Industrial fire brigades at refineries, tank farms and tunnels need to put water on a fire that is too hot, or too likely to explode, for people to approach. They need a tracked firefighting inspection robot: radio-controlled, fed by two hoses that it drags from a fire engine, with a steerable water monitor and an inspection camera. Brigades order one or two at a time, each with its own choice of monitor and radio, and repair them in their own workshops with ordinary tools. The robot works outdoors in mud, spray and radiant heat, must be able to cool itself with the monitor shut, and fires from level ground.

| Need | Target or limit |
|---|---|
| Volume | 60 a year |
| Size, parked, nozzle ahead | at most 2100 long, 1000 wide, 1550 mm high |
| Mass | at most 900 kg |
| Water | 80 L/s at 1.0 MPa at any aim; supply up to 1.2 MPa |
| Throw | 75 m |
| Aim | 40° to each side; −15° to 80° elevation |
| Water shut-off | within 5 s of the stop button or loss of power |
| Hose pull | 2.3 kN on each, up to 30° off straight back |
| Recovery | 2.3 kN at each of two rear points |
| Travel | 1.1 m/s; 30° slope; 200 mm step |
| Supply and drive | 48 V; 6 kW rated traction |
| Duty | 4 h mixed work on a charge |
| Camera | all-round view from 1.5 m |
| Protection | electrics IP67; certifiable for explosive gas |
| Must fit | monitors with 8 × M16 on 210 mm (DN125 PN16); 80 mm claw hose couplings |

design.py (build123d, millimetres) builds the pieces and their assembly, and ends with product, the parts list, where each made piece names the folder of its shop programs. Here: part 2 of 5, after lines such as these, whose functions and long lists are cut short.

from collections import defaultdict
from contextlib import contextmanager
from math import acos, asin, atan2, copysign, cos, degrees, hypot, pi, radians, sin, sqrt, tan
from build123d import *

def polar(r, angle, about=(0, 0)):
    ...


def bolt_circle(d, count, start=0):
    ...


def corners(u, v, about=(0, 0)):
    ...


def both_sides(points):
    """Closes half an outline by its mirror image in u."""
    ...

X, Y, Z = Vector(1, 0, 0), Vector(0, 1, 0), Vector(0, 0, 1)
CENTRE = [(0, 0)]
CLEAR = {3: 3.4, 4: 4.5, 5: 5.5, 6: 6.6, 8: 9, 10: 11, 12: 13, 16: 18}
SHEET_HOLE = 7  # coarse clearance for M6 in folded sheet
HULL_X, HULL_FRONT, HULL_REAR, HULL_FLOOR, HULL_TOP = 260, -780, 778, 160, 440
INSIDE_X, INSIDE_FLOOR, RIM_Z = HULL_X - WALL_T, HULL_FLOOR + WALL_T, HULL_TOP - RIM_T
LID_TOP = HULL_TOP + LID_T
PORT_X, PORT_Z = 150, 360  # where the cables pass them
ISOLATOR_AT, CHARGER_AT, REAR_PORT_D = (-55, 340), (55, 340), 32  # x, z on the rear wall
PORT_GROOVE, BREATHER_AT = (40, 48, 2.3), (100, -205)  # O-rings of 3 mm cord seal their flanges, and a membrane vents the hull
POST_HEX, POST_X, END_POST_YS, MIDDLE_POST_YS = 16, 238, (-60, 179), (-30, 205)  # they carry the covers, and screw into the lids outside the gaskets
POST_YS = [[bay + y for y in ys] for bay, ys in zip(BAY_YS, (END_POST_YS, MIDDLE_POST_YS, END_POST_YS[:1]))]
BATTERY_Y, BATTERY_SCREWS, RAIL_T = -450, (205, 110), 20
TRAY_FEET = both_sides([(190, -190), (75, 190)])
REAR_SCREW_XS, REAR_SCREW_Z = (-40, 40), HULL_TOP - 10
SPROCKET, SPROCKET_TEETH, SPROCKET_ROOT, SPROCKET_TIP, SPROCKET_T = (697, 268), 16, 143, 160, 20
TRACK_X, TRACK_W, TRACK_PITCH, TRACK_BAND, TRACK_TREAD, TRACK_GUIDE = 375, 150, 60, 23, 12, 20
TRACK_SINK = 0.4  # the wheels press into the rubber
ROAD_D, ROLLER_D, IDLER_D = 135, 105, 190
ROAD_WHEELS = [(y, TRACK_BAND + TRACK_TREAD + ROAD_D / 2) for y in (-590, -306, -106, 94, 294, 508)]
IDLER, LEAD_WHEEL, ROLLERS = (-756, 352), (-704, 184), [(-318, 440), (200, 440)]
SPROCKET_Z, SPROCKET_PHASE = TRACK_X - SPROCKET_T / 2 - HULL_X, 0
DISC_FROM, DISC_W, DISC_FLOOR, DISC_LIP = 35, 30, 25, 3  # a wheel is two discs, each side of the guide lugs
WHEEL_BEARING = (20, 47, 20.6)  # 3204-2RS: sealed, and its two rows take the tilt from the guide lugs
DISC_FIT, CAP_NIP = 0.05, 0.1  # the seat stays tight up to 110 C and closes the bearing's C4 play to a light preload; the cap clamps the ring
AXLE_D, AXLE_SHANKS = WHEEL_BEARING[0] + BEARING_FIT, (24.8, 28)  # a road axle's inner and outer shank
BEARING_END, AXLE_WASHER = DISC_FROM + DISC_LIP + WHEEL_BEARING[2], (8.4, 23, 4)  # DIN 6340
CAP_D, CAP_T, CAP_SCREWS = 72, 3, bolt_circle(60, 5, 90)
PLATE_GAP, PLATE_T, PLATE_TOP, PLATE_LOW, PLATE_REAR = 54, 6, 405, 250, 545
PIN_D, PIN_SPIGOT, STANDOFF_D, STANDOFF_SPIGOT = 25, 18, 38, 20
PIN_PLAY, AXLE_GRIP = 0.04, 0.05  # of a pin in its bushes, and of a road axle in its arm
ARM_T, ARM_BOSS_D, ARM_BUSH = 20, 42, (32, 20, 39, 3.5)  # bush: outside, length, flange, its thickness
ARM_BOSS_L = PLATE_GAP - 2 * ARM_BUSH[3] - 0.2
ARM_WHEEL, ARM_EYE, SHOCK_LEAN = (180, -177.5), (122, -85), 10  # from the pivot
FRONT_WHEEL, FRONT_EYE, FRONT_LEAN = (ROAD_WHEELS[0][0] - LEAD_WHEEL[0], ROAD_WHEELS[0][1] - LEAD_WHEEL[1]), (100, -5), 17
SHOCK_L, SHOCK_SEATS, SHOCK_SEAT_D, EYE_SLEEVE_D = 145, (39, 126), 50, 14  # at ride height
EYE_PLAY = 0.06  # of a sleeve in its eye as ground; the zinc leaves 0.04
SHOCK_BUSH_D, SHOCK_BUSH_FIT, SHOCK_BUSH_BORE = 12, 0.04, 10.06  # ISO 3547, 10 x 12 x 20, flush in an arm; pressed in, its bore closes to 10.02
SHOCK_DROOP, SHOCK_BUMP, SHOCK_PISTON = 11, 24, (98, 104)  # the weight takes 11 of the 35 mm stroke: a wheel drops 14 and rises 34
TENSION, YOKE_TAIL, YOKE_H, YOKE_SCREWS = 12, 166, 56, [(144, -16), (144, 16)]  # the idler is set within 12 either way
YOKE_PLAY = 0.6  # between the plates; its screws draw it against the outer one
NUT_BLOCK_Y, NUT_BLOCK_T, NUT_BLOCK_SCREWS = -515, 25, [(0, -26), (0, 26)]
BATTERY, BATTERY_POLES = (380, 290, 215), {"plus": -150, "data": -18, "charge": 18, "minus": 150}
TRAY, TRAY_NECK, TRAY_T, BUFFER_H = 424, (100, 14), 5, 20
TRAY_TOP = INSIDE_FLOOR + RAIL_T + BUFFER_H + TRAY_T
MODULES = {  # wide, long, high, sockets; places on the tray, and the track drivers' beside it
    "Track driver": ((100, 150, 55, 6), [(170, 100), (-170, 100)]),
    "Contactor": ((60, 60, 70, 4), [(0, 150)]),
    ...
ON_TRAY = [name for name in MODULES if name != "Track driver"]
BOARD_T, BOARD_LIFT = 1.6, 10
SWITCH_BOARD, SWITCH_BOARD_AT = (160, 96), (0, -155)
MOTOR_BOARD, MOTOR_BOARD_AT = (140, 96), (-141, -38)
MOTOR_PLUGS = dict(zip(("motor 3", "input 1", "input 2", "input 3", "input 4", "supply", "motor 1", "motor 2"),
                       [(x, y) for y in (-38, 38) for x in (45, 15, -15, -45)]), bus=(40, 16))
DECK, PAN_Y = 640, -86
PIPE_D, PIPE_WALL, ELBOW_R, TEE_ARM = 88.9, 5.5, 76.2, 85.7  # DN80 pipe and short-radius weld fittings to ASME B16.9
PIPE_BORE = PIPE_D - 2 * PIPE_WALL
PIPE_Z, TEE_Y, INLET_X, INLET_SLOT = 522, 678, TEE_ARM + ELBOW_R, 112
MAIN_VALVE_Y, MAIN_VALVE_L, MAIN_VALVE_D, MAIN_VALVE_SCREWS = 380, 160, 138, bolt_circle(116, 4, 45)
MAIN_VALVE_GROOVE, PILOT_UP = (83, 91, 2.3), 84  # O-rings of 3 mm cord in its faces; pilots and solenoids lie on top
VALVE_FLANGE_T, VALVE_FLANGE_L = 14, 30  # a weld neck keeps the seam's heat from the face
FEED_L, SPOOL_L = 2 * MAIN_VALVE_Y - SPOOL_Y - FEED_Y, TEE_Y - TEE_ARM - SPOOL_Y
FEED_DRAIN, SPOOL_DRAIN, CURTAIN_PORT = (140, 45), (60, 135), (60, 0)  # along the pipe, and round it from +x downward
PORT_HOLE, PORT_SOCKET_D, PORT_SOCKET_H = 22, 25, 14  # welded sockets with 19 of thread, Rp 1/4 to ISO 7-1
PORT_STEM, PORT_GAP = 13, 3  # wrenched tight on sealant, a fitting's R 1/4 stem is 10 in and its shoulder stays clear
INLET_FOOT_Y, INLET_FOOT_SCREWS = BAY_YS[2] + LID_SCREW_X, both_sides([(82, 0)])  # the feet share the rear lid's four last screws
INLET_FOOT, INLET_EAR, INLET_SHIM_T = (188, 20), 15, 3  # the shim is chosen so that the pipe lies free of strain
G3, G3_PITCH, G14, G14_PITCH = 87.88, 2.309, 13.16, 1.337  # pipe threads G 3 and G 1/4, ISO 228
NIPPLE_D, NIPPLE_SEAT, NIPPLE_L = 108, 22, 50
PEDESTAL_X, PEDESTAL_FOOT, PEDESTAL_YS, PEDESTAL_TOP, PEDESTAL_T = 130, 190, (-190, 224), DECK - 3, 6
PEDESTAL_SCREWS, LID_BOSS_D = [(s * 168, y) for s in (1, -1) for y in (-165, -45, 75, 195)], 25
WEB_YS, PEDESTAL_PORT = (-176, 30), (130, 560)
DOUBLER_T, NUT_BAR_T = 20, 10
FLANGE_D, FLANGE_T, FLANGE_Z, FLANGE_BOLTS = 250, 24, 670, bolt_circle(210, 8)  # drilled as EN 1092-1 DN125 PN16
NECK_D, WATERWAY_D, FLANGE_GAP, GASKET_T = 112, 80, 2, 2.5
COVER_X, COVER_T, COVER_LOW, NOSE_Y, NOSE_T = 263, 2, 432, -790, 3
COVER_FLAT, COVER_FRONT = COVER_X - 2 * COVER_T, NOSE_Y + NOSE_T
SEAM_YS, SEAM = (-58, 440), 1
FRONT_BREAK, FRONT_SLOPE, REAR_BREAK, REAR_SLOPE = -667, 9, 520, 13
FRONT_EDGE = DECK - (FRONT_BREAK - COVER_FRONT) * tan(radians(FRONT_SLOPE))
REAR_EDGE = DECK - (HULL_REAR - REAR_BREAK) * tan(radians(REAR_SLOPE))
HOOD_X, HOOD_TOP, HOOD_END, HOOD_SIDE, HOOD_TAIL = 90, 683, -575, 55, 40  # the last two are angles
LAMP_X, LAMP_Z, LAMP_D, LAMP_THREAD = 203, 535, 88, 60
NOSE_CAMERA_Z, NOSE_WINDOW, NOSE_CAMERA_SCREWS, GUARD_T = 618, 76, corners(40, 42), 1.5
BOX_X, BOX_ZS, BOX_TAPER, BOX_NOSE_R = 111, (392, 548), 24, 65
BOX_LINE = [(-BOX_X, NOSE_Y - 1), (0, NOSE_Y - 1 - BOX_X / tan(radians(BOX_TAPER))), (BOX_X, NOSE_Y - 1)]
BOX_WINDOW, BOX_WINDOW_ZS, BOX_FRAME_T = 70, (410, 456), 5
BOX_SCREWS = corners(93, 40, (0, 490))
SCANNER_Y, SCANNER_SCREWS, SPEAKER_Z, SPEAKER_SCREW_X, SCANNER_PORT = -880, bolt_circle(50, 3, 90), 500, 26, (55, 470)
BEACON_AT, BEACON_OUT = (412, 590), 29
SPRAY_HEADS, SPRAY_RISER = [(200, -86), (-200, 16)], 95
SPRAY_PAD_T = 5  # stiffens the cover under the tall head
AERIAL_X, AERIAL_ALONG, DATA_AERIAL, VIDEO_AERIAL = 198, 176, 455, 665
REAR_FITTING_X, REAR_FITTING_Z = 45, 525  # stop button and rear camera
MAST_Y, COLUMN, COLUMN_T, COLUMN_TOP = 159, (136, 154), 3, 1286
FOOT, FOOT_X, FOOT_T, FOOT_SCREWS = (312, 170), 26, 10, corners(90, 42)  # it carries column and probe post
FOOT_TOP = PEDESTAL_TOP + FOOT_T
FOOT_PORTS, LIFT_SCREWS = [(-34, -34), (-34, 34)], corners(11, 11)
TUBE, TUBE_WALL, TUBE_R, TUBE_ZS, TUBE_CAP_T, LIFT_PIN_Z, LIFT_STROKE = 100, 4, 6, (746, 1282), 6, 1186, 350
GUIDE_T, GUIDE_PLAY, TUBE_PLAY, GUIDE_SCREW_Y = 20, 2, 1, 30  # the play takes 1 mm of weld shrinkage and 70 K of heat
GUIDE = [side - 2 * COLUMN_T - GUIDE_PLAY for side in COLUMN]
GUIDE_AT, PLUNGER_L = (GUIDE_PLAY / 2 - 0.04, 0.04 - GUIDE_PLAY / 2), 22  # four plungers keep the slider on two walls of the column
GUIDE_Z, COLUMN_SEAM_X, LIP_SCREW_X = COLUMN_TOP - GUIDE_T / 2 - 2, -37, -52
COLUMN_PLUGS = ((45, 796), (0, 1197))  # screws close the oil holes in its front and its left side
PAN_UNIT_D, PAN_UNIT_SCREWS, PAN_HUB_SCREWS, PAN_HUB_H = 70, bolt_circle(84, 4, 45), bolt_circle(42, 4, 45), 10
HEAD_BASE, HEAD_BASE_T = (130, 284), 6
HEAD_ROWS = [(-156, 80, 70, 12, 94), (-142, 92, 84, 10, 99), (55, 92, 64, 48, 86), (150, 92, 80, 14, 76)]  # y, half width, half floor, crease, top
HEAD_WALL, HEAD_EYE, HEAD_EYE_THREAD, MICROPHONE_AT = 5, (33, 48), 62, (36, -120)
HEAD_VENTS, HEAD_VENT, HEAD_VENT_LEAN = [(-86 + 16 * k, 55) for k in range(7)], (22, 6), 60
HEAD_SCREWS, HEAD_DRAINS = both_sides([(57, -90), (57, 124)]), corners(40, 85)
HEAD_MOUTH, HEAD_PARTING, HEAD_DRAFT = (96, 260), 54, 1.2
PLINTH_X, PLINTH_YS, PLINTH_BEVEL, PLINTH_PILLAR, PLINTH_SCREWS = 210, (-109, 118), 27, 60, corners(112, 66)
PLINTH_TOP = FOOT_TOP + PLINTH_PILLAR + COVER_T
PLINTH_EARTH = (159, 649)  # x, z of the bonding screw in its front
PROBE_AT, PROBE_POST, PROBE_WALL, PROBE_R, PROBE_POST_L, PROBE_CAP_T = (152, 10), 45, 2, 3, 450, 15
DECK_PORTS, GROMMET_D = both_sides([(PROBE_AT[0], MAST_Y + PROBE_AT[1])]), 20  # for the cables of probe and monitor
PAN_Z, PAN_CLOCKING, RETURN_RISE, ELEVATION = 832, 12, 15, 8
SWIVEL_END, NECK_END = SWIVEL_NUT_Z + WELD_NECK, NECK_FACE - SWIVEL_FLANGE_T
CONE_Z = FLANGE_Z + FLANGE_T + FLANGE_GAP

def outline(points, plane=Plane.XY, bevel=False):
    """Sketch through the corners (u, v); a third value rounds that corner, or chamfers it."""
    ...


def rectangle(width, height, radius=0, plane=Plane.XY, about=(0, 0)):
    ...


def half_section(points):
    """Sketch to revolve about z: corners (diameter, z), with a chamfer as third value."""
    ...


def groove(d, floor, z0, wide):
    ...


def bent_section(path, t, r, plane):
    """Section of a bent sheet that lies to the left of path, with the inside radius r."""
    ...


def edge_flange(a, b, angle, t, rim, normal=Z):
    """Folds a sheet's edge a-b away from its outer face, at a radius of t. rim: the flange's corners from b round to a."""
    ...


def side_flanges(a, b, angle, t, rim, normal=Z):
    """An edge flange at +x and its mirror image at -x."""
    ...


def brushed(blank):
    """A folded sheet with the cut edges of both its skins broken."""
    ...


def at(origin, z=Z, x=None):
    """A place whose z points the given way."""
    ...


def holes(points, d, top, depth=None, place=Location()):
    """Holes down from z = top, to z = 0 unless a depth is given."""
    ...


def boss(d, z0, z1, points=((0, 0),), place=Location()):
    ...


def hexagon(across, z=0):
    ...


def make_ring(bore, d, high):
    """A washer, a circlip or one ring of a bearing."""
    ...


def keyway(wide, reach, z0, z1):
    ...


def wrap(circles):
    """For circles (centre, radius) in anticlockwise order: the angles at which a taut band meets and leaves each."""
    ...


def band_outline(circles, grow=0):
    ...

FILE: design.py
def make_swing_arm(wheel=ARM_WHEEL, eye=ARM_EYE):
    with BuildPart() as arm:
        extrude(band_outline([((0, 0), 32), (wheel, 22), (eye, 14)]), amount=ARM_T, dir=Z)
        holes(CENTRE, ARM_BOSS_D + 0.3, ARM_T)
        holes([wheel], PIN_D, ARM_T)
        holes([eye], SHOCK_BUSH_D, ARM_T)
    return arm.part


def make_front_arm():
    return make_swing_arm(FRONT_WHEEL, FRONT_EYE)


def make_arm_boss():
    with BuildPart() as tube:
        revolve(half_section([(ARM_BUSH[0], 0, 0.5), (ARM_BOSS_D, 0, 0.5), (ARM_BOSS_D, ARM_BOSS_L, 0.5), (ARM_BUSH[0], ARM_BOSS_L, 0.5)]))
    return tube.part


def make_arm_bush():
    seat, length, flange, t = ARM_BUSH
    d = seat + 0.04  # r7 in an H7 bore
    with BuildPart() as bush:
        revolve(half_section([(PIN_D, t - length), (d, t - length), (d, 0), (flange, 0), (flange, t), (PIN_D, t)]))
    return bush.part


def make_shock_bush():
    """The shock's lower pin turns in it."""
    d = SHOCK_BUSH_D + SHOCK_BUSH_FIT
    with BuildPart() as bush:
        revolve(half_section([(SHOCK_BUSH_BORE, 0, 0.2), (d, 0, 0.5), (d, ARM_T, 0.5), (SHOCK_BUSH_BORE, ARM_T, 0.2)]))
    return bush.part


def axle_end(way):
    """Bearing seat with its DIN 471 groove, from the seat out to the axis."""
    d, clip = AXLE_D, BEARING_END
    points = [(d, clip), (19, clip), (19, clip + 1.3), (d, clip + 1.3), (d, clip + 4, 0.5), (0, clip + 4)]
    return [(p[0], way * p[1], *p[2:]) for p in points][::way]


def make_road_axle():
    shoulder, d, tight, (inner, outer) = DISC_FROM + DISC_LIP, AXLE_D, PIN_D + AXLE_GRIP, AXLE_SHANKS
    with BuildPart() as axle:
        revolve(half_section([*axle_end(-1), (d, -shoulder), (inner, -shoulder, 0.3), (inner, -ARM_T / 2 - 1), (tight, -ARM_T / 2),
                              (tight, ARM_T / 2), (outer, ARM_T / 2), (outer, shoulder, 1), (d, shoulder), *axle_end(1)]))
    return axle.part


def make_roller_axle():
    """Ends 1.5 inside its bearings, so that a screw clamps bearing, spacer and plate on each shoulder."""
    half = [(PIN_D - PIN_PLAY, PLATE_GAP / 2, 0.3), (AXLE_D, PLATE_GAP / 2), (AXLE_D, BEARING_END - 1.5, 0.5), (0, BEARING_END - 1.5)]
    with BuildPart() as axle:
        revolve(half_section([*[(p[0], -p[1], *p[2:]) for p in reversed(half)], *half]))
        for turn in (0, 180):
            holes(CENTRE, 8, half[-1][1], 22, Rot(turn, 0, 0))
    return axle.part


def make_axle_spacer():
    length, bore = DISC_FROM + DISC_LIP - PLATE_GAP / 2 - PLATE_T, WHEEL_BEARING[0] + 0.2
    with BuildPart() as spacer:
        revolve(half_section([(bore, 0, 0.3), (27, 0, 0.3), (27, length, 0.3), (bore, length, 0.3)]))
    return spacer.part


def make_road_disc(d=ROAD_D):
    seat = WHEEL_BEARING[1] - DISC_FIT
    with BuildPart() as disc:
        revolve(half_section([(AXLE_SHANKS[1] + 2, 0), (d, 0, 2), (d, DISC_W, 2), (d - 12, DISC_W), (d - 22, DISC_FLOOR), (seat, DISC_FLOOR, 0.5),
                              (seat, DISC_LIP), (seat - 6, DISC_LIP), (seat - 6, DISC_LIP - 1), (AXLE_SHANKS[1] + 2, DISC_LIP - 1)]))  # the lip keeps stones off the seal
        holes(CAP_SCREWS, 5, DISC_FLOOR, 15)
    return disc.part


def make_roller_disc():
    return make_road_disc(ROLLER_D)


def make_idler_disc():
    return make_road_disc(IDLER_D)


def make_hub_cap():
    seat, nose = WHEEL_BEARING[1], DISC_LIP + WHEEL_BEARING[2] - DISC_FLOOR - CAP_NIP
    with BuildPart() as cap:
        revolve(half_section([(0, 7.5), (seat - 16, 7.5), (seat - 6, 1), (seat - 6, nose), (seat - 0.2, nose, 0.3), (seat - 0.2, 0), (CAP_D, 0), (CAP_D, CAP_T, 0.5),
                              (48, CAP_T), (40, CAP_T + 6.5), (0, CAP_T + 6.5)]))
        holes(CAP_SCREWS, CLEAR[5], CAP_T)
    return cap.part


def make_idler_yoke():
    with BuildPart() as yoke:
        extrude(outline([(-28, -YOKE_H / 2, 20), (YOKE_TAIL, -YOKE_H / 2, 3), (YOKE_TAIL, YOKE_H / 2, 3), (-28, YOKE_H / 2, 20)], Plane.XY.offset(YOKE_PLAY)),
                amount=PLATE_GAP - YOKE_PLAY)
        holes(CENTRE, PIN_D, PLATE_GAP)
        holes(CENTRE, AXLE_SHANKS[1] + 1, PLATE_GAP, (PLATE_GAP - ARM_T) / 2)
        holes(YOKE_SCREWS, 8, PLATE_GAP, 26)
    return yoke.part


def make_nut_block():
    with BuildPart() as block:
        extrude(rectangle(NUT_BLOCK_T, 70), amount=PLATE_GAP)
        holes(NUT_BLOCK_SCREWS, 8, PLATE_GAP, 21)
        holes(NUT_BLOCK_SCREWS, 8, 0, 21, Rot(180, 0, 0))
        holes(CENTRE, 16, 0, NUT_BLOCK_T, at((NUT_BLOCK_T / 2, 0, PLATE_GAP / 2), X))
    return block.part


def make_shock_rod():
    """Fork, lower spring seat, rod and piston; the pin lies along x."""
    seat = SHOCK_SEATS[0]
    with BuildPart() as rod:
        extrude(outline(both_sides([(10, -10, 9), (10, seat - 1)]), Plane.YZ), amount=19.5, both=True)
        extrude(rectangle(ARM_T + 1, 30, plane=Plane.XY.offset(-10)), amount=37, mode=Mode.SUBTRACT)
        holes(CENTRE, 10, 19.5, place=at((0, 0, 0), X))
        holes(CENTRE, 8, 19.5, place=at((0, 0, 0), -X))
        revolve(half_section([(0, seat - 8), (30, seat - 8), (SHOCK_SEAT_D, seat - 2), (SHOCK_SEAT_D, seat), (0, seat)]))
        boss(10, seat, SHOCK_PISTON[0])
        boss(21.9, *SHOCK_PISTON)
    return rod.part


def make_shock_body():
    seat, floor, roof = SHOCK_SEATS[1], SHOCK_PISTON[0] - SHOCK_DROOP, SHOCK_PISTON[1] + SHOCK_BUMP
    with BuildPart() as body:
        revolve(half_section([(10.1, floor - 5), (27, floor - 5), (27, seat), (SHOCK_SEAT_D, seat), (SHOCK_SEAT_D, seat + 6), (18, seat + 6),
                              (18, SHOCK_L - 6), (0, SHOCK_L - 6), (0, roof), (22, roof), (22, floor), (10.1, floor)]))
        eye = at((0, 0, SHOCK_L), X)
        boss(24, -12, 12, place=eye)
        boss(20, 0.3 - PLATE_GAP / 2, PLATE_GAP / 2 - 0.3, place=eye)
        holes(CENTRE, EYE_SLEEVE_D, PLATE_GAP / 2, PLATE_GAP, eye)
    return body.part


def make_eye_sleeve():
    """Clamped between the side plates; the shock's bushed eye turns on it."""
    d = EYE_SLEEVE_D - EYE_PLAY
    with BuildPart() as sleeve:
        revolve(half_section([(10.2, 0), (d, 0, 0.2), (d, PLATE_GAP, 0.2), (10.2, PLATE_GAP)]))
    return sleeve.part


def make_shock_spring(d, wire, turns):
    """At ride height; its free length is 104, which leaves 6 of preload at full droop."""
    length = SHOCK_SEATS[1] - SHOCK_SEATS[0]
    with BuildPart() as spring:
        with BuildLine():
            coil = Helix((length - wire) / turns, length - wire, (d - wire) / 2, center=(0, 0, wire / 2))
        with BuildSketch(Plane(coil @ 0, z_dir=coil % 0)):
            Circle(wire / 2)
        sweep(is_frenet=True)
    return spring.part


def make_shoulder_screw():
    with BuildPart() as screw:
        revolve(half_section([(0, -43), (8, -43), (8, -30), (9.97, -30), (9.97, 0), (16, 0), (16, 7), (0, 7)]))
        extrude(hexagon(5, 7), amount=-4, mode=Mode.SUBTRACT)
    return screw.part


def make_track():
    """Endless rubber track of 64 links as it lies on the wheels, stretched by 0.4%; its width runs along z."""
    wheels = [(SPROCKET, SPROCKET_ROOT), (ROLLERS[1], ROLLER_D / 2), (ROLLERS[0], ROLLER_D / 2), (IDLER, IDLER_D / 2),
              (LEAD_WHEEL, ROLLER_D / 2), (ROAD_WHEELS[0], ROAD_D / 2), (ROAD_WHEELS[-1], ROAD_D / 2)]
    cord, arcs, runs = SPROCKET_TEETH * TRACK_PITCH / (2 * pi) - SPROCKET_ROOT, wrap(wheels), []
    for (centre, r, a, b), (following, s, _, _) in zip(arcs, [*arcs[1:], arcs[0]]):
        runs.append((centre, r, a, radians(b - a) * (r + cord), (Vector(polar(s, b, following)) - Vector(polar(r, b, centre))).length))
    length = sum(run[3] + run[4] for run in runs)
    links = round(length / TRACK_PITCH)

    def link(k):
        """The place on the inner face, k links on from the sprocket's rearmost tooth; x points outward."""
        s = (k * length / links + radians((SPROCKET_PHASE - arcs[0][2]) % 360) * (SPROCKET_ROOT + cord)) % length
        for centre, r, a, bend, straight in runs:
            if s <= bend + straight:
                return Pos(*centre) * Rot(0, 0, a + degrees(min(s, bend) / (r + cord))) * Pos(r, max(s - bend, 0))
            s -= bend + straight

    crown = TRACK_BAND + TRACK_TREAD
    tread = outline([(TRACK_BAND - 5, -19), (crown, -11), (crown, 11), (TRACK_BAND - 5, 19)])
    guide = outline([(2, -12), (2, 12), (-TRACK_GUIDE, 5), (-TRACK_GUIDE, -5)])
    window = rectangle(2 * crown, 32, about=(crown - 6, 0))
    with BuildPart() as track:
        extrude(band_outline(wheels, TRACK_BAND) - band_outline(wheels, -TRACK_SINK), amount=TRACK_W / 2, both=True)
        extrude([link(k + 0.5) * Pos(0, 0, -30) * tread for k in range(links)], amount=60)
        extrude([link(k + shift) * Pos(0, 0, z) * tread for k in range(links) for shift, z in ((0.25, 31), (0.75, -TRACK_W / 2))], amount=TRACK_W / 2 - 31)
        extrude([link(k + 0.5) * Pos(0, 0, z) * guide for k in range(links) for z in (18, -32)], amount=14)
        extrude([link(k) * Pos(0, 0, -13) * window for k in range(links)], amount=26, mode=Mode.SUBTRACT)
    return track.part


# ======== Battery and electronics

def module_screws(wide, long, *_):
    spots = corners(wide / 2 + 7, long / 2 - 8)
    return spots if long >= 100 else spots[::2]


def module_seats(name):
    """The track drivers are bolted to the hull's floor on heat paste; all else rides on the tray."""
    return [Pos(*spot, INSIDE_FLOOR if name == "Track driver" else TRAY_TOP) for spot in MODULES[name][1]]


def module_sockets(wide, long, high, count):
    rows = count // 2
    return [(s * wide / 4, long * ((k + 0.5) / rows - 0.5)) for k in range(rows) for s in (1, -1)]


def board_screws(size):
    """One in each corner; on the motor board a fifth stands by the supply's screw terminal."""
    x, y = size[0] / 2 - 5, size[1] / 2 - 5
    return [*corners(x, y), *[(MOTOR_PLUGS["supply"][0] + 14, y)] * (size == MOTOR_BOARD)]


def make_module(name):
    wide, long, high, count = size = MODULES[name][0]
    with BuildPart() as module:
        extrude(rectangle(wide + 24, long, 3), amount=3)
        extrude(rectangle(wide, long, 4), amount=high)
        boss(14, high, high + 8, module_sockets(*size))
        holes(module_screws(*size), CLEAR[4 if name in ON_TRAY else 6], 3)
    return module.part


def make_board(size):
    with BuildPart() as board:
        extrude(rectangle(*size), amount=BOARD_T)
        holes(board_screws(size), 3.2, BOARD_T)
    return board.part


def make_switch_board():
    return make_board(SWITCH_BOARD)


def make_motor_board():
    return make_board(MOTOR_BOARD)


def make_tray():
    with BuildPart() as tray:
        extrude(outline(both_sides([(TRAY / 2, -TRAY / 2, 12), (TRAY / 2, TRAY_NECK[1], 3), (*TRAY_NECK, 12), (TRAY_NECK[0], TRAY / 2, 12)])), amount=TRAY_T)
        holes(TRAY_FEET, CLEAR[6], TRAY_T)
        for size, spots in map(MODULES.get, ON_TRAY):
            for spot in spots:
                holes(module_screws(*size), 4, TRAY_T, place=Pos(*spot))
        for size, spot in ((SWITCH_BOARD, SWITCH_BOARD_AT), (MOTOR_BOARD, MOTOR_BOARD_AT)):
            holes(board_screws(size), 3, TRAY_T, place=Pos(*spot))
    return tray.part


def make_buffer():
    with BuildPart() as buffer:
        boss(25, 0, BUFFER_H)
        boss(6, -15, 0)
        holes(CENTRE, 6, BUFFER_H, 9)
    return buffer.part


def pole_seat(name):
    return at((BATTERY_POLES[name], BATTERY[1] / 2 + 4, PORT_Z - INSIDE_FLOOR - RAIL_T), Y)


def make_battery():
    wide, long, high = BATTERY
    with BuildPart() as battery:
        extrude(rectangle(2 * BATTERY_SCREWS[0] + 24, long - 30, 8), amount=8)
        extrude(rectangle(wide - 16, long - 16, 10), amount=high)
        extrude(rectangle(wide, long, 14, Plane.XY.offset(high)), amount=-20)
        for s in (1, -1):  # two bails, for two people or a hoist
            extrude(bent_section(both_sides([(65, high), (65, high + 33)]), 5, 8, Plane.YZ.offset(s * wide / 3)), amount=10, both=True)
        for name in BATTERY_POLES:
            boss(26, -12, 0, place=pole_seat(name))
        holes(CENTRE, 8, 0, 12, pole_seat("charge"))
        holes(corners(*BATTERY_SCREWS), CLEAR[10], 8)
    return battery.part


def make_rear_port(cap_d, cap_h):
    """A flameproof fitting under a threaded cap, with its M32 stem and the groove of its panel seal."""
    with BuildPart() as port:
        revolve(half_section([(0, -45), (REAR_PORT_D, -45), (REAR_PORT_D, 0), (cap_d + 6, 0), (cap_d + 6, 6), (cap_d, 6), (cap_d, cap_h, 3), (0, cap_h)]))
        extrude(hexagon(24, cap_h), amount=8)
        add(make_ring(*PORT_GROOVE), mode=Mode.SUBTRACT)
    return port.part


# ======== Pedestal and waterway

def pipe_section():
    with BuildSketch() as section:
        Circle(PIPE_D / 2)
        Circle(PIPE_BORE / 2, mode=Mode.SUBTRACT)
    return section.sketch


def make_elbow(angle=90):
    """Starts along z and turns toward x."""
    with BuildPart() as elbow:
        revolve(pipe_section(), Axis((ELBOW_R, 0, 0), Y), angle)
    return elbow.part


def make_tee():
    run, branch = at((0, 0, 0), X), at((0, 0, 0), -Y)
    with BuildPart() as tee:
        boss(PIPE_D, -TEE_ARM, TEE_ARM, place=run)
        boss(PIPE_D - 0.2, 0, TEE_ARM, place=branch)
        holes(CENTRE, PIPE_BORE, TEE_ARM, 2 * TEE_ARM, run)
        holes(CENTRE, PIPE_BORE - 0.2, TEE_ARM, place=branch)
    return tee.part


def port_seat(along, angle):
    return Rot(0, 0, angle) * at((PIPE_D / 2, 0, along), X, Z)


def ported_pipe(length, *ports):
    with BuildPart() as pipe:
        extrude(pipe_section(), amount=length)
        for port in ports:
            holes(CENTRE, PORT_HOLE, 0, 2 * PIPE_WALL, port_seat(*port))
    return pipe.part


def make_feed_pipe():
    return ported_pipe(FEED_L, FEED_DRAIN)


def make_inlet_pipe():
    return ported_pipe(SPOOL_L, SPOOL_DRAIN, CURTAIN_PORT)


def make_socket_blank():
    spigot = PORT_HOLE - 0.2
    with BuildPart() as blank:
        revolve(half_section([(0, -5), (spigot, -5, 0.5), (spigot, 0), (PORT_SOCKET_D, 0), (PORT_SOCKET_D, PORT_SOCKET_H, 1), (0, PORT_SOCKET_H)]))
    return blank.part


def make_pipe_socket():
    with BuildPart() as socket:
        add(make_socket_blank())
        holes(CENTRE, G14, PORT_SOCKET_H, PORT_SOCKET_H + 5)
    return socket.part


def make_valve_flange():
    with BuildPart() as flange:
        revolve(half_section([(78, 0, 0.5), (MAIN_VALVE_D, 0, 0.5), (MAIN_VALVE_D, VALVE_FLANGE_T, 1), (96, VALVE_FLANGE_T), (PIPE_D, VALVE_FLANGE_T + 6),
                              (PIPE_D, VALVE_FLANGE_L), (78, VALVE_FLANGE_L)]))
        holes(MAIN_VALVE_SCREWS, CLEAR[10], VALVE_FLANGE_T)
    return flange.part


def main_valve_faces():
    """Its outlet and its inlet."""
    return [Rot(turn, 0, 0) * Pos(0, 0, MAIN_VALVE_L / 2) for turn in (0, 180)]


def main_valve_tapping():
    return at((-MAIN_VALVE_D / 2, 0, 35), -X)


def make_main_valve():
    """The water runs along z, and y is up."""
    end, waist, across = MAIN_VALVE_L / 2, MAIN_VALVE_D - 10, at((0, PILOT_UP, 0), X)
    with BuildPart() as valve:
        revolve(half_section([(76, -end), (MAIN_VALVE_D, -end, 1), *groove(MAIN_VALVE_D, waist, 26 - end, 2 * (end - 26)), (MAIN_VALVE_D, end, 1), (76, end)]))
        extrude(rectangle(70, 50, 4, about=(0, PILOT_UP - 6)), amount=50, both=True)
        boss(30, 35, 72, [(0, -30), (0, 30)], across)  # solenoids
        boss(24, -75, -35, [(0, -30), (0, 30)], across)  # the pilots' spring caps
        boss(20, -68, -35, place=across)  # the outlet's pressure switch
        boss(16, 35, 55, place=across)
        boss(PORT_SOCKET_D, -10, 0, place=main_valve_tapping())
        holes(CENTRE, G14, 0, 35, main_valve_tapping())
        for face in main_valve_faces():
            holes(MAIN_VALVE_SCREWS, 10, 0, 22, face)
            add(face * Pos(0, 0, -MAIN_VALVE_GROOVE[2]) * make_ring(*MAIN_VALVE_GROOVE), mode=Mode.SUBTRACT)
    return valve.part


def make_inlet_foot():
    """Welded under an inlet's collar; it takes the hose's pull straight into the hull's rim. y is up."""
    (wide, t), axis = INLET_FOOT, PIPE_Z - LID_TOP - INLET_SHIM_T
    with BuildPart() as foot:
        extrude(outline(both_sides([(wide / 2, 0), (wide / 2, INLET_EAR, 2), (67, INLET_EAR, 5), (64, axis - 15, 3)]), Plane.XY.offset(-t / 2)), amount=t)
        holes([(0, axis)], NIPPLE_D + 0.2, t / 2, t)
        holes(INLET_FOOT_SCREWS, 10, INLET_EAR, place=at((0, 0, 0), Y))
    return foot.part


def make_inlet_shim():
    with BuildPart() as shim:
        extrude(rectangle(*INLET_FOOT, 2), amount=INLET_SHIM_T)
        holes(INLET_FOOT_SCREWS, 10, INLET_SHIM_T)
    return shim.part


def make_inlet_nipple():
    with BuildPart() as nipple:
        revolve(half_section([(78, 0), (PIPE_D, 0), (PIPE_D, 6), (NIPPLE_D, 6, 1), (NIPPLE_D, NIPPLE_SEAT, 1), (84.5, NIPPLE_SEAT), (84.5, NIPPLE_SEAT + 5),
                              (G3, NIPPLE_SEAT + 5), (G3, NIPPLE_L, 1.5), (78, NIPPLE_L)]))
    return nipple.part


def make_pedestal():
    foot = LID_TOP + PEDESTAL_T
    line = both_sides([(PEDESTAL_FOOT, foot), (PEDESTAL_X, foot), (PEDESTAL_X, PEDESTAL_TOP)])
    with BuildPart() as pedestal:
        extrude(bent_section(line, PEDESTAL_T, 9, Plane.XZ.offset(-PEDESTAL_YS[1])), amount=PEDESTAL_YS[1] - PEDESTAL_YS[0])
        holes(PEDESTAL_SCREWS, 12, foot, PEDESTAL_T)
        holes([(0, PAN_Y)], PIPE_D + 0.6, PEDESTAL_TOP, PEDESTAL_T)
        extrude(rectangle(96, 96, 12, Plane.XY.offset(PEDESTAL_TOP), (0, MAST_Y)), amount=-PEDESTAL_T, mode=Mode.SUBTRACT)
        holes(FOOT_SCREWS, CLEAR[8], PEDESTAL_TOP, PEDESTAL_T, Pos(0, MAST_Y))
        holes([PEDESTAL_PORT], 80, PEDESTAL_X, 2 * PEDESTAL_X, at((0, 0, 0), X))
    return pedestal.part


def make_pedestal_web():
    half = PEDESTAL_X - PEDESTAL_T
    with BuildPart() as web:
        extrude(outline(both_sides([(half, LID_TOP + 15), (half, PEDESTAL_TOP - PEDESTAL_T, 12)]), bevel=True), amount=PEDESTAL_T)
        holes([(0, PIPE_Z)], PIPE_D + 0.3, PEDESTAL_T)
    return web.part


def make_riser_doubler():
    """Takes the jet's moment of 1.5 kN m from the riser to the webs and walls, at 75 MPa."""
    with BuildPart() as doubler:
        extrude(outline(both_sides([(PEDESTAL_X - 16, WEB_YS[0] + PEDESTAL_T, 3), (PEDESTAL_X - 16, WEB_YS[1], 3)])), amount=DOUBLER_T)
        holes([(0, PAN_Y)], PIPE_D + 0.4, DOUBLER_T)
    return doubler.part


def make_nut_bar():
    y = FOOT_SCREWS[0][1]
    with BuildPart() as bar:
        extrude(rectangle(30, 2 * y + 30, 3), amount=NUT_BAR_T)
        holes([(0, -y), (0, y)], 8, NUT_BAR_T)
    return bar.part


def make_riser():
    foot, top = PIPE_Z + ELBOW_R - PEDESTAL_TOP, FLANGE_Z + FLANGE_T - 3 - PEDESTAL_TOP
    with BuildPart() as riser:
        revolve(half_section([(WATERWAY_D, foot), (PIPE_D, foot), (PIPE_D, 0), (NECK_D, 0, 0.5), (NECK_D, top, 1), (WATERWAY_D, top)]))
    return riser.part


def make_deck_collar():
    return make_ring(NECK_D + 0.4, 172, PEDESTAL_T)


def make_base_flange():
    with BuildPart() as flange:
        revolve(half_section([(NECK_D + 0.3, 0, 0.5), (FLANGE_D, 0, 1.5), (FLANGE_D, FLANGE_T, 1.5), (NECK_D + 0.3, FLANGE_T, 0.5)]))
        holes(FLANGE_BOLTS, CLEAR[16], FLANGE_T)
    return flange.part


def make_flange_gasket():
    with BuildPart() as gasket:
        add(make_ring(NECK_D + 2, FLANGE_D - 4, GASKET_T))
        holes(FLANGE_BOLTS, 16.5, GASKET_T)
    return gasket.part


def make_pipe_gasket():
    return make_ring(77, 87, GASKET_T)


def make_hose_inlet():
    """Check valve with its claw coupling for an 80 mm hose."""
    seat = NIPPLE_L - NIPPLE_SEAT + FLANGE_GAP
    with BuildPart() as inlet:
        revolve(half_section([(G3, 0), (104, 0), (104, 25), (116, 40), (116, 85), (100, 100), (100, 118), (126, 122), (126, 158, 2),
                              (76, 158), (76, seat), (G3, seat)]))
        with PolarLocations(54, 2):
            add(Pos(0, 0, 158) * Solid.make_box(8, 30, 14, Plane((-4, -15, 0))))
        with PolarLocations(62, 8, 22.5):
            add(Pos(0, 0, 124) * Solid.make_box(6, 8, 30, Plane((-2, -4, 0))))
    return inlet.part


def make_curtain_valve():
    with BuildPart() as valve:
        boss(G14, 4 - PORT_STEM, 4)
        extrude(rectangle(36, 36, 5, Plane.XY.offset(4)), amount=44)
        boss(32, 18, 58, place=at((0, 0, 26), Y))
        boss(12, -34, -18, [(-8, 26), (8, 26)], at((0, 0, 0), X))
        holes(CENTRE, 8, 20, 16 + PORT_STEM)
    return valve.part


# ======== Covers

def cover_sides(y0, y1, before=(), after=()):
    """The two skirts of a cover, folded down between y0 and y1; before and after are their further corners (y, z)."""
    rim = [*(after or [(y1, COVER_LOW)]), *(before or [(y0, COVER_LOW)])]
    side_flanges((COVER_FLAT, y0, DECK), (COVER_FLAT, y1, DECK), 90, COVER_T, [(COVER_X, *p) for p in rim])


def deck_holes(points, d):
    holes(points, d, DECK, COVER_T)


def post_holes(*ys):
    deck_holes([(s * POST_X, y) for y in ys for s in (1, -1)], SHEET_HOLE)

def make_front_cover_blank():
    seam, relief, wide, tangent = SEAM_YS[0] - SEAM / 2, COVER_FLAT - 4, COVER_X - COVER_T - 0.7, DECK - 2 * COVER_T - 1
    slope = lambda x, y: (x, y, DECK - (FRONT_BREAK - y) * tan(radians(FRONT_SLOPE)))
    flap = both_sides([(relief, FRONT_BREAK - 4), (wide, FRONT_BREAK - 4), (wide, COVER_FRONT + 0.1), (70, COVER_FRONT + 0.1), (70, FRONT_BREAK - 22)])
    with BuildPart() as cover:
        extrude(outline(both_sides([(relief, FRONT_BREAK), (relief, FRONT_BREAK + 4), (COVER_FLAT, FRONT_BREAK + 4), (COVER_FLAT, seam)]),
                        Plane.XY.offset(DECK)), amount=-COVER_T)
        edge_flange((-relief, FRONT_BREAK, DECK), (relief, FRONT_BREAK, DECK), FRONT_SLOPE, COVER_T, [slope(*p) for p in flap])
        cover_sides(FRONT_BREAK + 4, seam, before=[(COVER_FRONT, COVER_LOW), (COVER_FRONT, FRONT_EDGE), (FRONT_BREAK - 30, tangent), (FRONT_BREAK + 4, tangent)])
        with BuildSketch(Plane.XY.offset(DECK)):
            SlotCenterPoint((0, seam), (0, PAN_Y), NECK_D + 16)
        extrude(amount=-COVER_T, mode=Mode.SUBTRACT)
        post_holes(*POST_YS[0])
        deck_holes(SPRAY_HEADS[:1], 16.5)
    return cover.part


def make_front_cover():
    return brushed(make_front_cover_blank())


def make_middle_cover_blank():
    y0, y1 = SEAM_YS[0] + SEAM / 2, SEAM_YS[1] - SEAM / 2
    with BuildPart() as cover:
        extrude(outline(both_sides([(COVER_FLAT, y0), (COVER_FLAT, y1)]), Plane.XY.offset(DECK)), amount=-COVER_T)
        cover_sides(y0, y1)
        deck_holes([(0, PAN_Y)], NECK_D + 16)
        extrude(rectangle(FOOT[0] + 6, FOOT[1] + 6, 8, Plane.XY.offset(DECK), (FOOT_X, MAST_Y)), amount=-COVER_T, mode=Mode.SUBTRACT)
        post_holes(*POST_YS[1])
        deck_holes(SPRAY_HEADS[1:], 16.5)
        deck_holes(DECK_PORTS[1:], GROMMET_D)
        holes([BEACON_AT], 16.5, COVER_X, COVER_T, at((0, 0, 0), X))
    return cover.part


def make_middle_cover():
    return brushed(make_middle_cover_blank())


def make_spray_pad():
    with BuildPart() as pad:
        extrude(rectangle(110, 80, 8, about=(0, 12)), amount=SPRAY_PAD_T)
        holes(CENTRE, 16.5, SPRAY_PAD_T)
    return pad.part


def aerial_seats():
    slope = Pos(0, REAR_BREAK, DECK - 2 * COVER_T) * Rot(-REAR_SLOPE, 0, 0)
    return [slope * Pos(s * AERIAL_X, AERIAL_ALONG, 2 * COVER_T) for s in (1, -1)]


def make_rear_cover_blank():
    seam, relief, wide, tangent = SEAM_YS[1] + SEAM / 2, COVER_FLAT - 4, COVER_X - COVER_T - 0.7, DECK - 2 * COVER_T - 1
    slope = lambda x, y: (x, y, DECK - (y - REAR_BREAK) * tan(radians(REAR_SLOPE)))
    flap = both_sides([(-relief, REAR_BREAK + 4), (-wide, REAR_BREAK + 4), (-wide, HULL_REAR - 0.15)])
    with BuildPart() as cover:
        extrude(outline(both_sides([(COVER_FLAT, seam), (COVER_FLAT, REAR_BREAK - 4), (relief, REAR_BREAK - 4), (relief, REAR_BREAK)]),
                        Plane.XY.offset(DECK)), amount=-COVER_T)
        edge_flange((relief, REAR_BREAK, DECK), (-relief, REAR_BREAK, DECK), REAR_SLOPE, COVER_T, [slope(*p) for p in flap])
        cover_sides(seam, REAR_BREAK - 4, after=[(REAR_BREAK - 4, tangent), (REAR_BREAK + 22, tangent), (HULL_REAR, REAR_EDGE), (HULL_REAR, COVER_LOW)])
        post_holes(*POST_YS[2])
        for seat in aerial_seats():
            holes(CENTRE, 16.5, 1, COVER_T + 2, seat)
    return cover.part


def make_rear_cover():
    return brushed(make_rear_cover_blank())


def make_rear_plate():
    with BuildPart() as plate:
        extrude(outline(both_sides([(COVER_X, RIM_Z, 3), (COVER_X, REAR_EDGE, 2)])), amount=COVER_T)
        with BuildSketch():  # open below, so that the cover lifts off the hose inlets
            for s in (1, -1):
                SlotCenterPoint((s * INLET_X, RIM_Z), (s * INLET_X, PIPE_Z), INLET_SLOT)
        extrude(amount=COVER_T, mode=Mode.SUBTRACT)
        holes([(x, REAR_SCREW_Z) for x in REAR_SCREW_XS], SHEET_HOLE, COVER_T)
        holes(both_sides([(REAR_FITTING_X, REAR_FITTING_Z)]), 22.3, COVER_T)  # 22 mm panel holes, IEC 60947-5-1
    return plate.part


def hood_x(z):
    return HOOD_X + 2 + (HOOD_TOP - z) / tan(radians(HOOD_SIDE))


def make_hood():
    foot, toe = DECK + 1.6, FRONT_EDGE + 1.3
    tail = HOOD_END + 1.5 + (HOOD_TOP - foot) / tan(radians(HOOD_TAIL))
    with BuildPart() as hood:
        extrude(outline(both_sides([(HOOD_X, COVER_FRONT), (HOOD_X, HOOD_END - 2), (HOOD_X - 2, HOOD_END - 2), (HOOD_X - 2, HOOD_END)]),
                        Plane.XY.offset(HOOD_TOP)), amount=-COVER_T)
        side_flanges((HOOD_X, COVER_FRONT, HOOD_TOP), (HOOD_X, HOOD_END - 2, HOOD_TOP), HOOD_SIDE, COVER_T,
                     [(hood_x(foot), tail - 4, foot), (hood_x(foot), FRONT_BREAK, foot), (hood_x(toe), COVER_FRONT, toe)])
        edge_flange((HOOD_X - 2, HOOD_END, HOOD_TOP), (2 - HOOD_X, HOOD_END, HOOD_TOP), HOOD_TAIL, COVER_T,
                    [(s * (hood_x(foot) - 3), tail, foot) for s in (-1, 1)])
    return hood.part


def make_nose_plate():
    with BuildPart() as plate:
        extrude(outline(both_sides([(COVER_X, COVER_LOW, 2), (COVER_X, FRONT_EDGE, 2), (hood_x(FRONT_EDGE), FRONT_EDGE, 2), (hood_x(HOOD_TOP), HOOD_TOP, 4)])),
                amount=NOSE_T)
        holes(both_sides([(LAMP_X, LAMP_Z)]), LAMP_THREAD + 0.5, NOSE_T)
        holes([(0, NOSE_CAMERA_Z)], NOSE_WINDOW, NOSE_T)
        holes(NOSE_CAMERA_SCREWS, CLEAR[4], NOSE_T, place=Pos(0, NOSE_CAMERA_Z))
        holes(BOX_SCREWS, CLEAR[5], NOSE_T)
        holes(both_sides([(SPEAKER_SCREW_X, SPEAKER_Z)]), CLEAR[4], NOSE_T)
        holes([(0, SPEAKER_Z), SCANNER_PORT], GROMMET_D, NOSE_T)
    return plate.part


def make_camera_guard():
    mesh = 10.5
    with BuildPart() as guard:
        with BuildSketch():
            Circle(NOSE_WINDOW / 2 + 8)
            for spot in NOSE_CAMERA_SCREWS[:2]:
                SlotCenterPoint((0, 0), spot, 13)
        extrude(amount=GUARD_T)
        with BuildSketch(Plane.XY.rotated((0, 0, 45))):
            with Locations(*[(i * mesh, j * mesh) for i in range(-3, 4) for j in range(-3, 4) if hypot(i, j) < 3.3]):
                Rectangle(mesh - 1.7, mesh - 1.7)
        extrude(amount=GUARD_T, mode=Mode.SUBTRACT)
        holes(NOSE_CAMERA_SCREWS, CLEAR[4], GUARD_T)
    return guard.part


def make_nose_box():
    low, high = BOX_ZS
    flank = Plane((*BOX_LINE[2], 0), x_dir=(*polar(1, 90 - BOX_TAPER), 0), z_dir=(*polar(1, -BOX_TAPER), 0))
    jamb = [flank.from_local_coords((-BOX_WINDOW, 0, out)) for out in (-6, 4)]
    with BuildPart() as slots:
        with BuildSketch(flank):
            with Locations(*[(-46, 534 - 20 * k) for k in range(4)]):
                SlotOverall(64, 9, rotation=-9)
            with Locations(*[(u, 403 + 10 * k) for k in range(5) for u in (-22, -42)]):
                SlotOverall(11, 4, rotation=-9)
        extrude(amount=4, both=True)
        mirror(about=Plane.YZ)
    with BuildPart() as box:
        extrude(bent_section(BOX_LINE, COVER_T, BOX_NOSE_R - COVER_T, Plane.XY.offset(low)), amount=high - low)
        extrude(outline(both_sides([*[(p.X, p.Y) for p in jamb], (jamb[1].X, BOX_LINE[1][1])]), Plane.XY.offset(BOX_WINDOW_ZS[0])),
                amount=BOX_WINDOW_ZS[1] - BOX_WINDOW_ZS[0], mode=Mode.SUBTRACT)
        add(slots.part, mode=Mode.SUBTRACT)
    return box.part


def make_nose_box_roof():
    with BuildPart() as roof:
        extrude(outline([(-BOX_X, NOSE_Y), BOX_LINE[0], (*BOX_LINE[1], BOX_NOSE_R), BOX_LINE[2], (BOX_X, NOSE_Y)]), amount=COVER_T)
    return roof.part


def make_nose_box_floor():
    with BuildPart() as floor:
        add(make_nose_box_roof())
        holes(SCANNER_SCREWS, CLEAR[4], COVER_T, place=Pos(0, SCANNER_Y))
    return floor.part


def make_nose_box_frame():
    middle, high = (0, sum(BOX_ZS) / 2), BOX_ZS[1] - BOX_ZS[0]
    with BuildPart() as frame:
        extrude(rectangle(2 * BOX_X - 9, high, 1, about=middle), amount=BOX_FRAME_T)
        extrude(rectangle(160, high - 16, 8, about=middle), amount=BOX_FRAME_T, mode=Mode.SUBTRACT)
        holes(BOX_SCREWS, 5, BOX_FRAME_T)
    return frame.part


def make_grommet(t):
    with BuildPart() as grommet:
        revolve(half_section([(10, -t - 2), (GROMMET_D, -t - 2), *groove(GROMMET_D + 3, GROMMET_D, -t, t), (GROMMET_D + 3, 2, 1), (10, 2)]))
    return grommet.part


def make_scanner():
    with BuildPart() as scanner:
        revolve(half_section([(0, 0), (80, 0), (80, 20), (74, 22), (70, 66, 3), (0, 66)]))
        holes(SCANNER_SCREWS, 4, 9)
    return scanner.part


def make_speaker():
    with BuildPart() as speaker:
        revolve(half_section([(0, 0), (66, 0), (72, 36), (64, 36), (24, 20), (0, 24)]))
        holes(both_sides([(SPEAKER_SCREW_X, 0)]), 4, 8)
    return speaker.part


def make_headlight():
    with BuildPart() as lamp:
        revolve(half_section([(0, -38), (LAMP_THREAD, -38, 2), (LAMP_THREAD, 0), (LAMP_D, 0), (LAMP_D, 4, 1), (LAMP_D - 6, 4), (LAMP_D - 6, 13, 2),
                              (LAMP_D - 16, 13), (LAMP_D - 16, 8), (0, 8)]))
    return lamp.part


def make_lens(d, edge, crown):
    with BuildPart() as lens:
        with BuildSketch(Plane.XZ):
            with BuildLine():
                Polyline((0, edge + crown), (0, 0), (d / 2, 0), (d / 2, edge))
                TangentArc((0, edge + crown), (d / 2, edge), tangent=(1, 0))
            make_face()
        revolve()
    return lens.part


def make_nose_camera():
    with BuildPart() as camera:
        extrude(rectangle(94, 98, 7), amount=-8)
        boss(72, -80, NOSE_T - 0.5)
        holes(CENTRE, 58, NOSE_T, NOSE_T + 4)
        holes(NOSE_CAMERA_SCREWS, 4, 0, 8)
    return camera.part


def make_stud_fitting(profile, stud=16, length=14):
    """A round bought fitting, given as (diameter, z), on its threaded stem."""
    with BuildPart() as fitting:
        revolve(half_section([(0, -length), (stud, -length), (stud, 0), *profile, (0, profile[-1][1])]))
    return fitting.part


def make_hex_fitting(profile, stud, length, across):
    """The same with a hexagon for the spanner, between its stem and the start of its profile."""
    with BuildPart() as fitting:
        add(make_stud_fitting(profile, stud, length))
        extrude(hexagon(across), amount=profile[0][1])
    return fitting.part


def make_spray_head(riser=0):
    with BuildPart() as head:
        add(make_stud_fitting([(40, 0), (40, 8), (24, 8), (24, riser + 12), (62, riser + 16), (62, riser + 38), (34, riser + 70, 4)], length=24))
        for k in range(8):
            holes(CENTRE, 4, 32, 14, Rot(0, 0, 45 * k) * at((0, 0, riser + 28), X))
    return head.part


def make_beacon():
    with BuildPart() as beacon:
        add(make_stud_fitting([(24, 0), (24, BEACON_OUT - 12)]))
        extrude(rectangle(44, 68, 4), amount=3)
        boss(42, -37, 35, place=at((0, 0, BEACON_OUT), Y))
    return beacon.part


def make_aerial(length, coils):
    whip = Pos(0, 0, 14) * Rot(REAR_SLOPE, 0, 0)
    with BuildPart() as aerial:
        add(make_stud_fitting([(30, 0), (30, 8), (22, 20)]))
        boss(16, 0, 70, place=whip)
        boss(4, 70, length - 14, place=whip)
        for z in coils:
            boss(10, z, z + 45, place=whip)
    return aerial.part


# ======== Mast, camera head and gas probe

def make_mast_foot():
    with BuildPart() as foot:
        extrude(rectangle(*FOOT, 8, about=(FOOT_X, 0)), amount=FOOT_T)
        holes([PROBE_AT], 16, FOOT_T)  # M16 x 1.5 for a cable gland
        holes(FOOT_SCREWS, CLEAR[8], FOOT_T)
        holes(PLINTH_SCREWS, 6, FOOT_T)
        holes(LIFT_SCREWS, CLEAR[5], FOOT_T)
        holes(FOOT_PORTS, 22, FOOT_T)
    return foot.part


def guide_holes(z, d, reach, depth):
    holes(both_sides([(GUIDE_SCREW_Y, z)]), d, reach, depth, at((0, 0, 0), X))


def column_plugs():
    (x, low), (y, high) = COLUMN_PLUGS
    return at((x, -COLUMN[1] / 2, low - FOOT_TOP), -Y), at((COLUMN[0] / 2, y, high - FOOT_TOP), X)


def make_column_half():
    x, y, high = COLUMN[0] / 2, COLUMN[1] / 2, COLUMN_TOP - FOOT_TOP
    with BuildPart() as half:
        extrude(bent_section([(COLUMN_SEAM_X, -y), (x, -y), (x, y - COLUMN_T)], COLUMN_T, COLUMN_T, Plane.XY), amount=high)
        guide_holes(GUIDE_Z - FOOT_TOP, CLEAR[6], x, COLUMN_T)
        for seat in column_plugs():
            holes(CENTRE, 4, 0, COLUMN_T, seat)
    return half.part


def make_column_back_blank():
    """Its lip comes round the front corner to the seam. The wide hole in the lip lets the guide grow."""
    x, y = COLUMN[0] / 2, COLUMN[1] / 2
    with BuildPart() as back:
        extrude(bent_section([(-x, -y), (x, -y), (x, y), (-COLUMN_SEAM_X, y)], COLUMN_T, COLUMN_T, Plane.XY), amount=COLUMN_TOP - FOOT_TOP)
        holes(CENTRE, 5.5, 0, COLUMN_T, at((-LIP_SCREW_X, y, GUIDE_Z - FOOT_TOP), Y))
    return back.part


def make_column_back():
    return brushed(make_column_back_blank())


def guide_frame():
    with BuildPart() as frame:
        extrude(rectangle(*GUIDE, 8, about=GUIDE_AT), amount=GUIDE_T)
        extrude(rectangle(TUBE + TUBE_PLAY, TUBE + TUBE_PLAY, TUBE_R), amount=GUIDE_T, mode=Mode.SUBTRACT)
        guide_holes(GUIDE_T / 2, 6, COLUMN[0] / 2, COLUMN[0] / 2)
    return frame.part


def make_mast_guide():
    """Screwed to one wall and only steadied by the screw in front, so that it grows freely."""
    with BuildPart() as guide:
        add(guide_frame())
        holes(CENTRE, 4, 0, 10, at((LIP_SCREW_X, GUIDE_AT[1] - GUIDE[1] / 2, GUIDE_T / 2), -Y))
    return guide.part


def plunger_seats():
    x, y = GUIDE_AT[0] - GUIDE[0] / 2, GUIDE_AT[1] + GUIDE[1] / 2
    return [*[at((x, v, GUIDE_T / 2), -X) for v in (-59, 59)], *[at((u, y, GUIDE_T / 2), Y) for u in (-25, 25)]]


def make_mast_slider():
    with BuildPart() as slider:
        add(guide_frame())
        guide_holes(GUIDE_T / 2, 6, 0, COLUMN[0] / 2)
        holes([(COLUMN_PLUGS[0][0], -COLUMN[1] / 2 - 1)], 20, GUIDE_T)  # passes the lower oil screw
        for seat in plunger_seats():
            holes(CENTRE, 8, 0, PLUNGER_L + 5, seat)
    return slider.part


def make_plunger():
    """As fitted, its pin pushed in by half of its 3 mm stroke."""
    with BuildPart() as plunger:
        revolve(half_section([(0, 0.5 - PLUNGER_L), (8, 0.5 - PLUNGER_L, 0.6), (8, 0.5, 0.6), (3.5, 0.5), (3.5, GUIDE_PLAY - 0.08, 1), (0, GUIDE_PLAY - 0.08)]))
    return plunger.part


def make_mast_tube():
    length = TUBE_ZS[1] - TUBE_ZS[0]
    with BuildPart() as tube:
        extrude(rectangle(TUBE, TUBE, TUBE_R), amount=length)
        extrude(rectangle(TUBE - 2 * TUBE_WALL, TUBE - 2 * TUBE_WALL, TUBE_R - TUBE_WALL), amount=length, mode=Mode.SUBTRACT)
        guide_holes(GUIDE_T / 2, 6, TUBE / 2, TUBE)
        holes([(0, LIFT_PIN_Z - TUBE_ZS[0])], 10, TUBE / 2, TUBE, at((0, 0, 0), X))
    return tube.part


def make_tube_cap():
    with BuildPart() as cap:
        extrude(rectangle(TUBE - 2, TUBE - 2, TUBE_R), amount=TUBE_CAP_T)
        holes(CENTRE, PAN_UNIT_D + 0.4, TUBE_CAP_T)
        holes(PAN_UNIT_SCREWS, 4, TUBE_CAP_T)
    return cap.part


def make_lift_actuator():
    top = LIFT_PIN_Z - FOOT_TOP - 30
    with BuildPart() as actuator:
        revolve(half_section([(0, 0), (45, 0), (45, top, 2), (20.1, top), (20.1, top - 15), (32, top - 15), (32, top - 25 - LIFT_STROKE), (0, top - 25 - LIFT_STROKE)]))
        holes(LIFT_SCREWS, 5, 12)
    return actuator.part


def make_lift_rod():
    nut = -55 - LIFT_STROKE
    with BuildPart() as rod:
        boss(20, nut, 12)
        boss(31.9, nut, nut + 10)
        holes(CENTRE, 10.05, 10, 20, at((0, 0, 0), X))
    return rod.part


def make_spring_pin(d, length):
    """ISO 8752, as driven in; free, it is 0.5 larger."""
    with BuildPart() as pin:
        revolve(half_section([(0.6 * d, 0), (d, 0, 0.4), (d, length, 0.4), (0.6 * d, length)]))
        keyway(0.12 * d, d, 0, length)
    return pin.part


def make_pan_unit():
    with BuildPart() as case:
        revolve(half_section([(26, -55), (PAN_UNIT_D, -55, 2), (PAN_UNIT_D, 0), (96, 0), (96, 4), (56.1, 4), (56.1, -5), (62.1, -5), (62.1, -15.1), (26, -15.1)]))
        holes(PAN_UNIT_SCREWS, CLEAR[4], 4)
    return case.part


def make_pan_unit_hub():
    with BuildPart() as hub:
        revolve(half_section([(26, -15), (62, -15), (62, -5.1), (56, -5.1), (56, PAN_HUB_H), (26, PAN_HUB_H)]))
        holes(PAN_HUB_SCREWS, 4, PAN_HUB_H, 9)
    return hub.part


def make_head_base():
    with BuildPart() as base:
        extrude(rectangle(*HEAD_BASE, 10), amount=HEAD_BASE_T)
        holes(CENTRE, GROMMET_D, HEAD_BASE_T)
        holes(HEAD_DRAINS, 8, HEAD_BASE_T)
        holes([*PAN_HUB_SCREWS, *HEAD_SCREWS], CLEAR[4], HEAD_BASE_T)
        holes([MICROPHONE_AT], 16, HEAD_BASE_T)
    return base.part


def head_sections(wall):
    sections = []
    for k, (y, wide, floor, crease, top) in enumerate(HEAD_ROWS):
        y += wall * {0: 1, 1: 0.5, len(HEAD_ROWS) - 1: -1}.get(k, 0)
        half = [(floor - wall * 0.6, wall), (wide - wall, crease + wall / 2), (wide - wall, top - 16 - wall / 2), (wide - 16 - wall / 2, top - wall)]
        sections.append(outline(both_sides([(*p, 10 - wall) for p in half]), Plane.XZ.offset(-y)))
    return sections


def make_head_hull():
    """The head's outside, with draft on its flanks and back."""
    plan = outline(both_sides([(HEAD_ROWS[1][1] - 0.1, y) for y in (HEAD_ROWS[0][0] - 10, HEAD_ROWS[-1][0] - 0.1)]), Plane.XY.offset(HEAD_PARTING))
    with BuildPart() as flask:
        extrude(plan, amount=60, both=True, taper=HEAD_DRAFT)
    with BuildPart() as hull:
        loft(head_sections(0), ruled=True)
        add(flask.part, mode=Mode.INTERSECT)
    return hull.part


def head_face():
    return at((0, HEAD_ROWS[0][0], 0), -Y)


def make_head_core(prints=1):
    """The room in the head, with its mouth and the camera's hole."""
    with BuildPart() as core:
        loft(head_sections(HEAD_WALL), ruled=True)
        holes(HEAD_SCREWS, 13, 10)
        extrude(rectangle(*HEAD_MOUTH, 10, Plane.XY.offset(HEAD_WALL + 1)), amount=HEAD_WALL + 1 + prints, dir=-Z, taper=2)
        boss(HEAD_EYE_THREAD + 2, -HEAD_WALL - 1, prints, [HEAD_EYE], head_face())
    return core.part


def make_head_shell():
    with BuildPart() as shell:
        add(make_head_hull())
        add(make_head_core(), mode=Mode.SUBTRACT)
        holes(HEAD_SCREWS, 4, 10)
        with BuildSketch(Plane.YZ):
            with Locations(*HEAD_VENTS):
                SlotOverall(*HEAD_VENT, rotation=HEAD_VENT_LEAN)
        extrude(amount=100, both=True, mode=Mode.SUBTRACT)
    return shell.part


def make_head_camera():
    with BuildPart() as camera:
        revolve(half_section([(0, -130), (58, -130, 3), (58, -18), (HEAD_EYE_THREAD, -18), (HEAD_EYE_THREAD, 0), (80, 0), (80, 9, 2), (66, 9), (66, 3), (0, 3)]))
        boss(4.5, 9, 10.5, bolt_circle(71, 6, 30))  # the bezel's screws
        holes(bolt_circle(71, 6, 30), 2, 10.5, 1)
    return camera.part


def plinth_earth():
    return at((PLINTH_EARTH[0], PLINTH_YS[0], PLINTH_EARTH[1] - PLINTH_TOP), -Y)


def make_plinth_blank():
    (front, rear), drop, t = PLINTH_YS, DECK - PLINTH_TOP, COVER_T
    x, y0, y1 = PLINTH_X - PLINTH_BEVEL - 1.7, front + 2 * t, rear - PLINTH_BEVEL - 1.7
    knee = 1.2 - PLINTH_BEVEL
    with BuildPart() as plinth:
        extrude(outline(both_sides([(x - t, y0), (x - t, y0 + t), (x, y0 + t), (x, y1 - t), (x - t, y1 - t), (x - t, y1)])), amount=-t)
        (b, a), facing = side_flanges((x, y0 + t, 0), (x, y1 - t, 0), 45, t, [(PLINTH_X - 1.2, rear - 4, knee), (PLINTH_X - 1.2, y0 + t, knee)])
        side_flanges(a, b, 45, t, [(PLINTH_X, b.Y, drop), (PLINTH_X, a.Y, drop)], facing)
        (b, a), facing = edge_flange((x - t, y1, 0), (t - x, y1, 0), 45, t, [(s * (PLINTH_X - 4), rear - 1.2, knee) for s in (-1, 1)])
        edge_flange(a, b, 45, t, [(b.X, rear, drop), (a.X, rear, drop)], facing)
        face = both_sides([(x - t, -3 * t), (PLINTH_X - PLINTH_BEVEL + 3 * t, -3 * t), (PLINTH_X, -PLINTH_BEVEL), (PLINTH_X, drop)])
        edge_flange((t - x, y0, 0), (x - t, y0, 0), 90, t, [(u, front, z) for u, z in face])
        extrude(rectangle(COLUMN[0] + 8, COLUMN[1] + 2, 1), amount=-t, mode=Mode.SUBTRACT)
        holes(PLINTH_SCREWS, SHEET_HOLE, 0, t)
        extrude(rectangle(PROBE_POST + 2, PROBE_POST + 2, PROBE_R, about=PROBE_AT), amount=-t, mode=Mode.SUBTRACT)
        holes(both_sides([PROBE_AT])[1:], 16.5, 0, t)
        holes(CENTRE, 4, 0, t, plinth_earth())
    return plinth.part


def make_plinth():
    return brushed(make_plinth_blank())


def make_probe_post():
    with BuildPart() as post:
        extrude(rectangle(PROBE_POST, PROBE_POST, PROBE_R), amount=PROBE_POST_L)
        extrude(rectangle(PROBE_POST - 2 * PROBE_WALL, PROBE_POST - 2 * PROBE_WALL, PROBE_R - PROBE_WALL), amount=PROBE_POST_L, mode=Mode.SUBTRACT)
    return post.part


def make_probe_cap():
    with BuildPart() as cap:
        extrude(rectangle(PROBE_POST, PROBE_POST, PROBE_R), amount=PROBE_CAP_T)
        holes(CENTRE, 16, PROBE_CAP_T)
    return cap.part


# ======== Monitor

def make_monitor_cone():
    length = PAN_Z + NECK_END - CONE_Z
    with BuildPart() as cone:
        revolve(half_section([(WATERWAY_D, 3), (NECK_D, 3, 1), (NECK_D, FLANGE_T + 6), (98, length), (WATERWAY_D, length)]))
    return cone.part
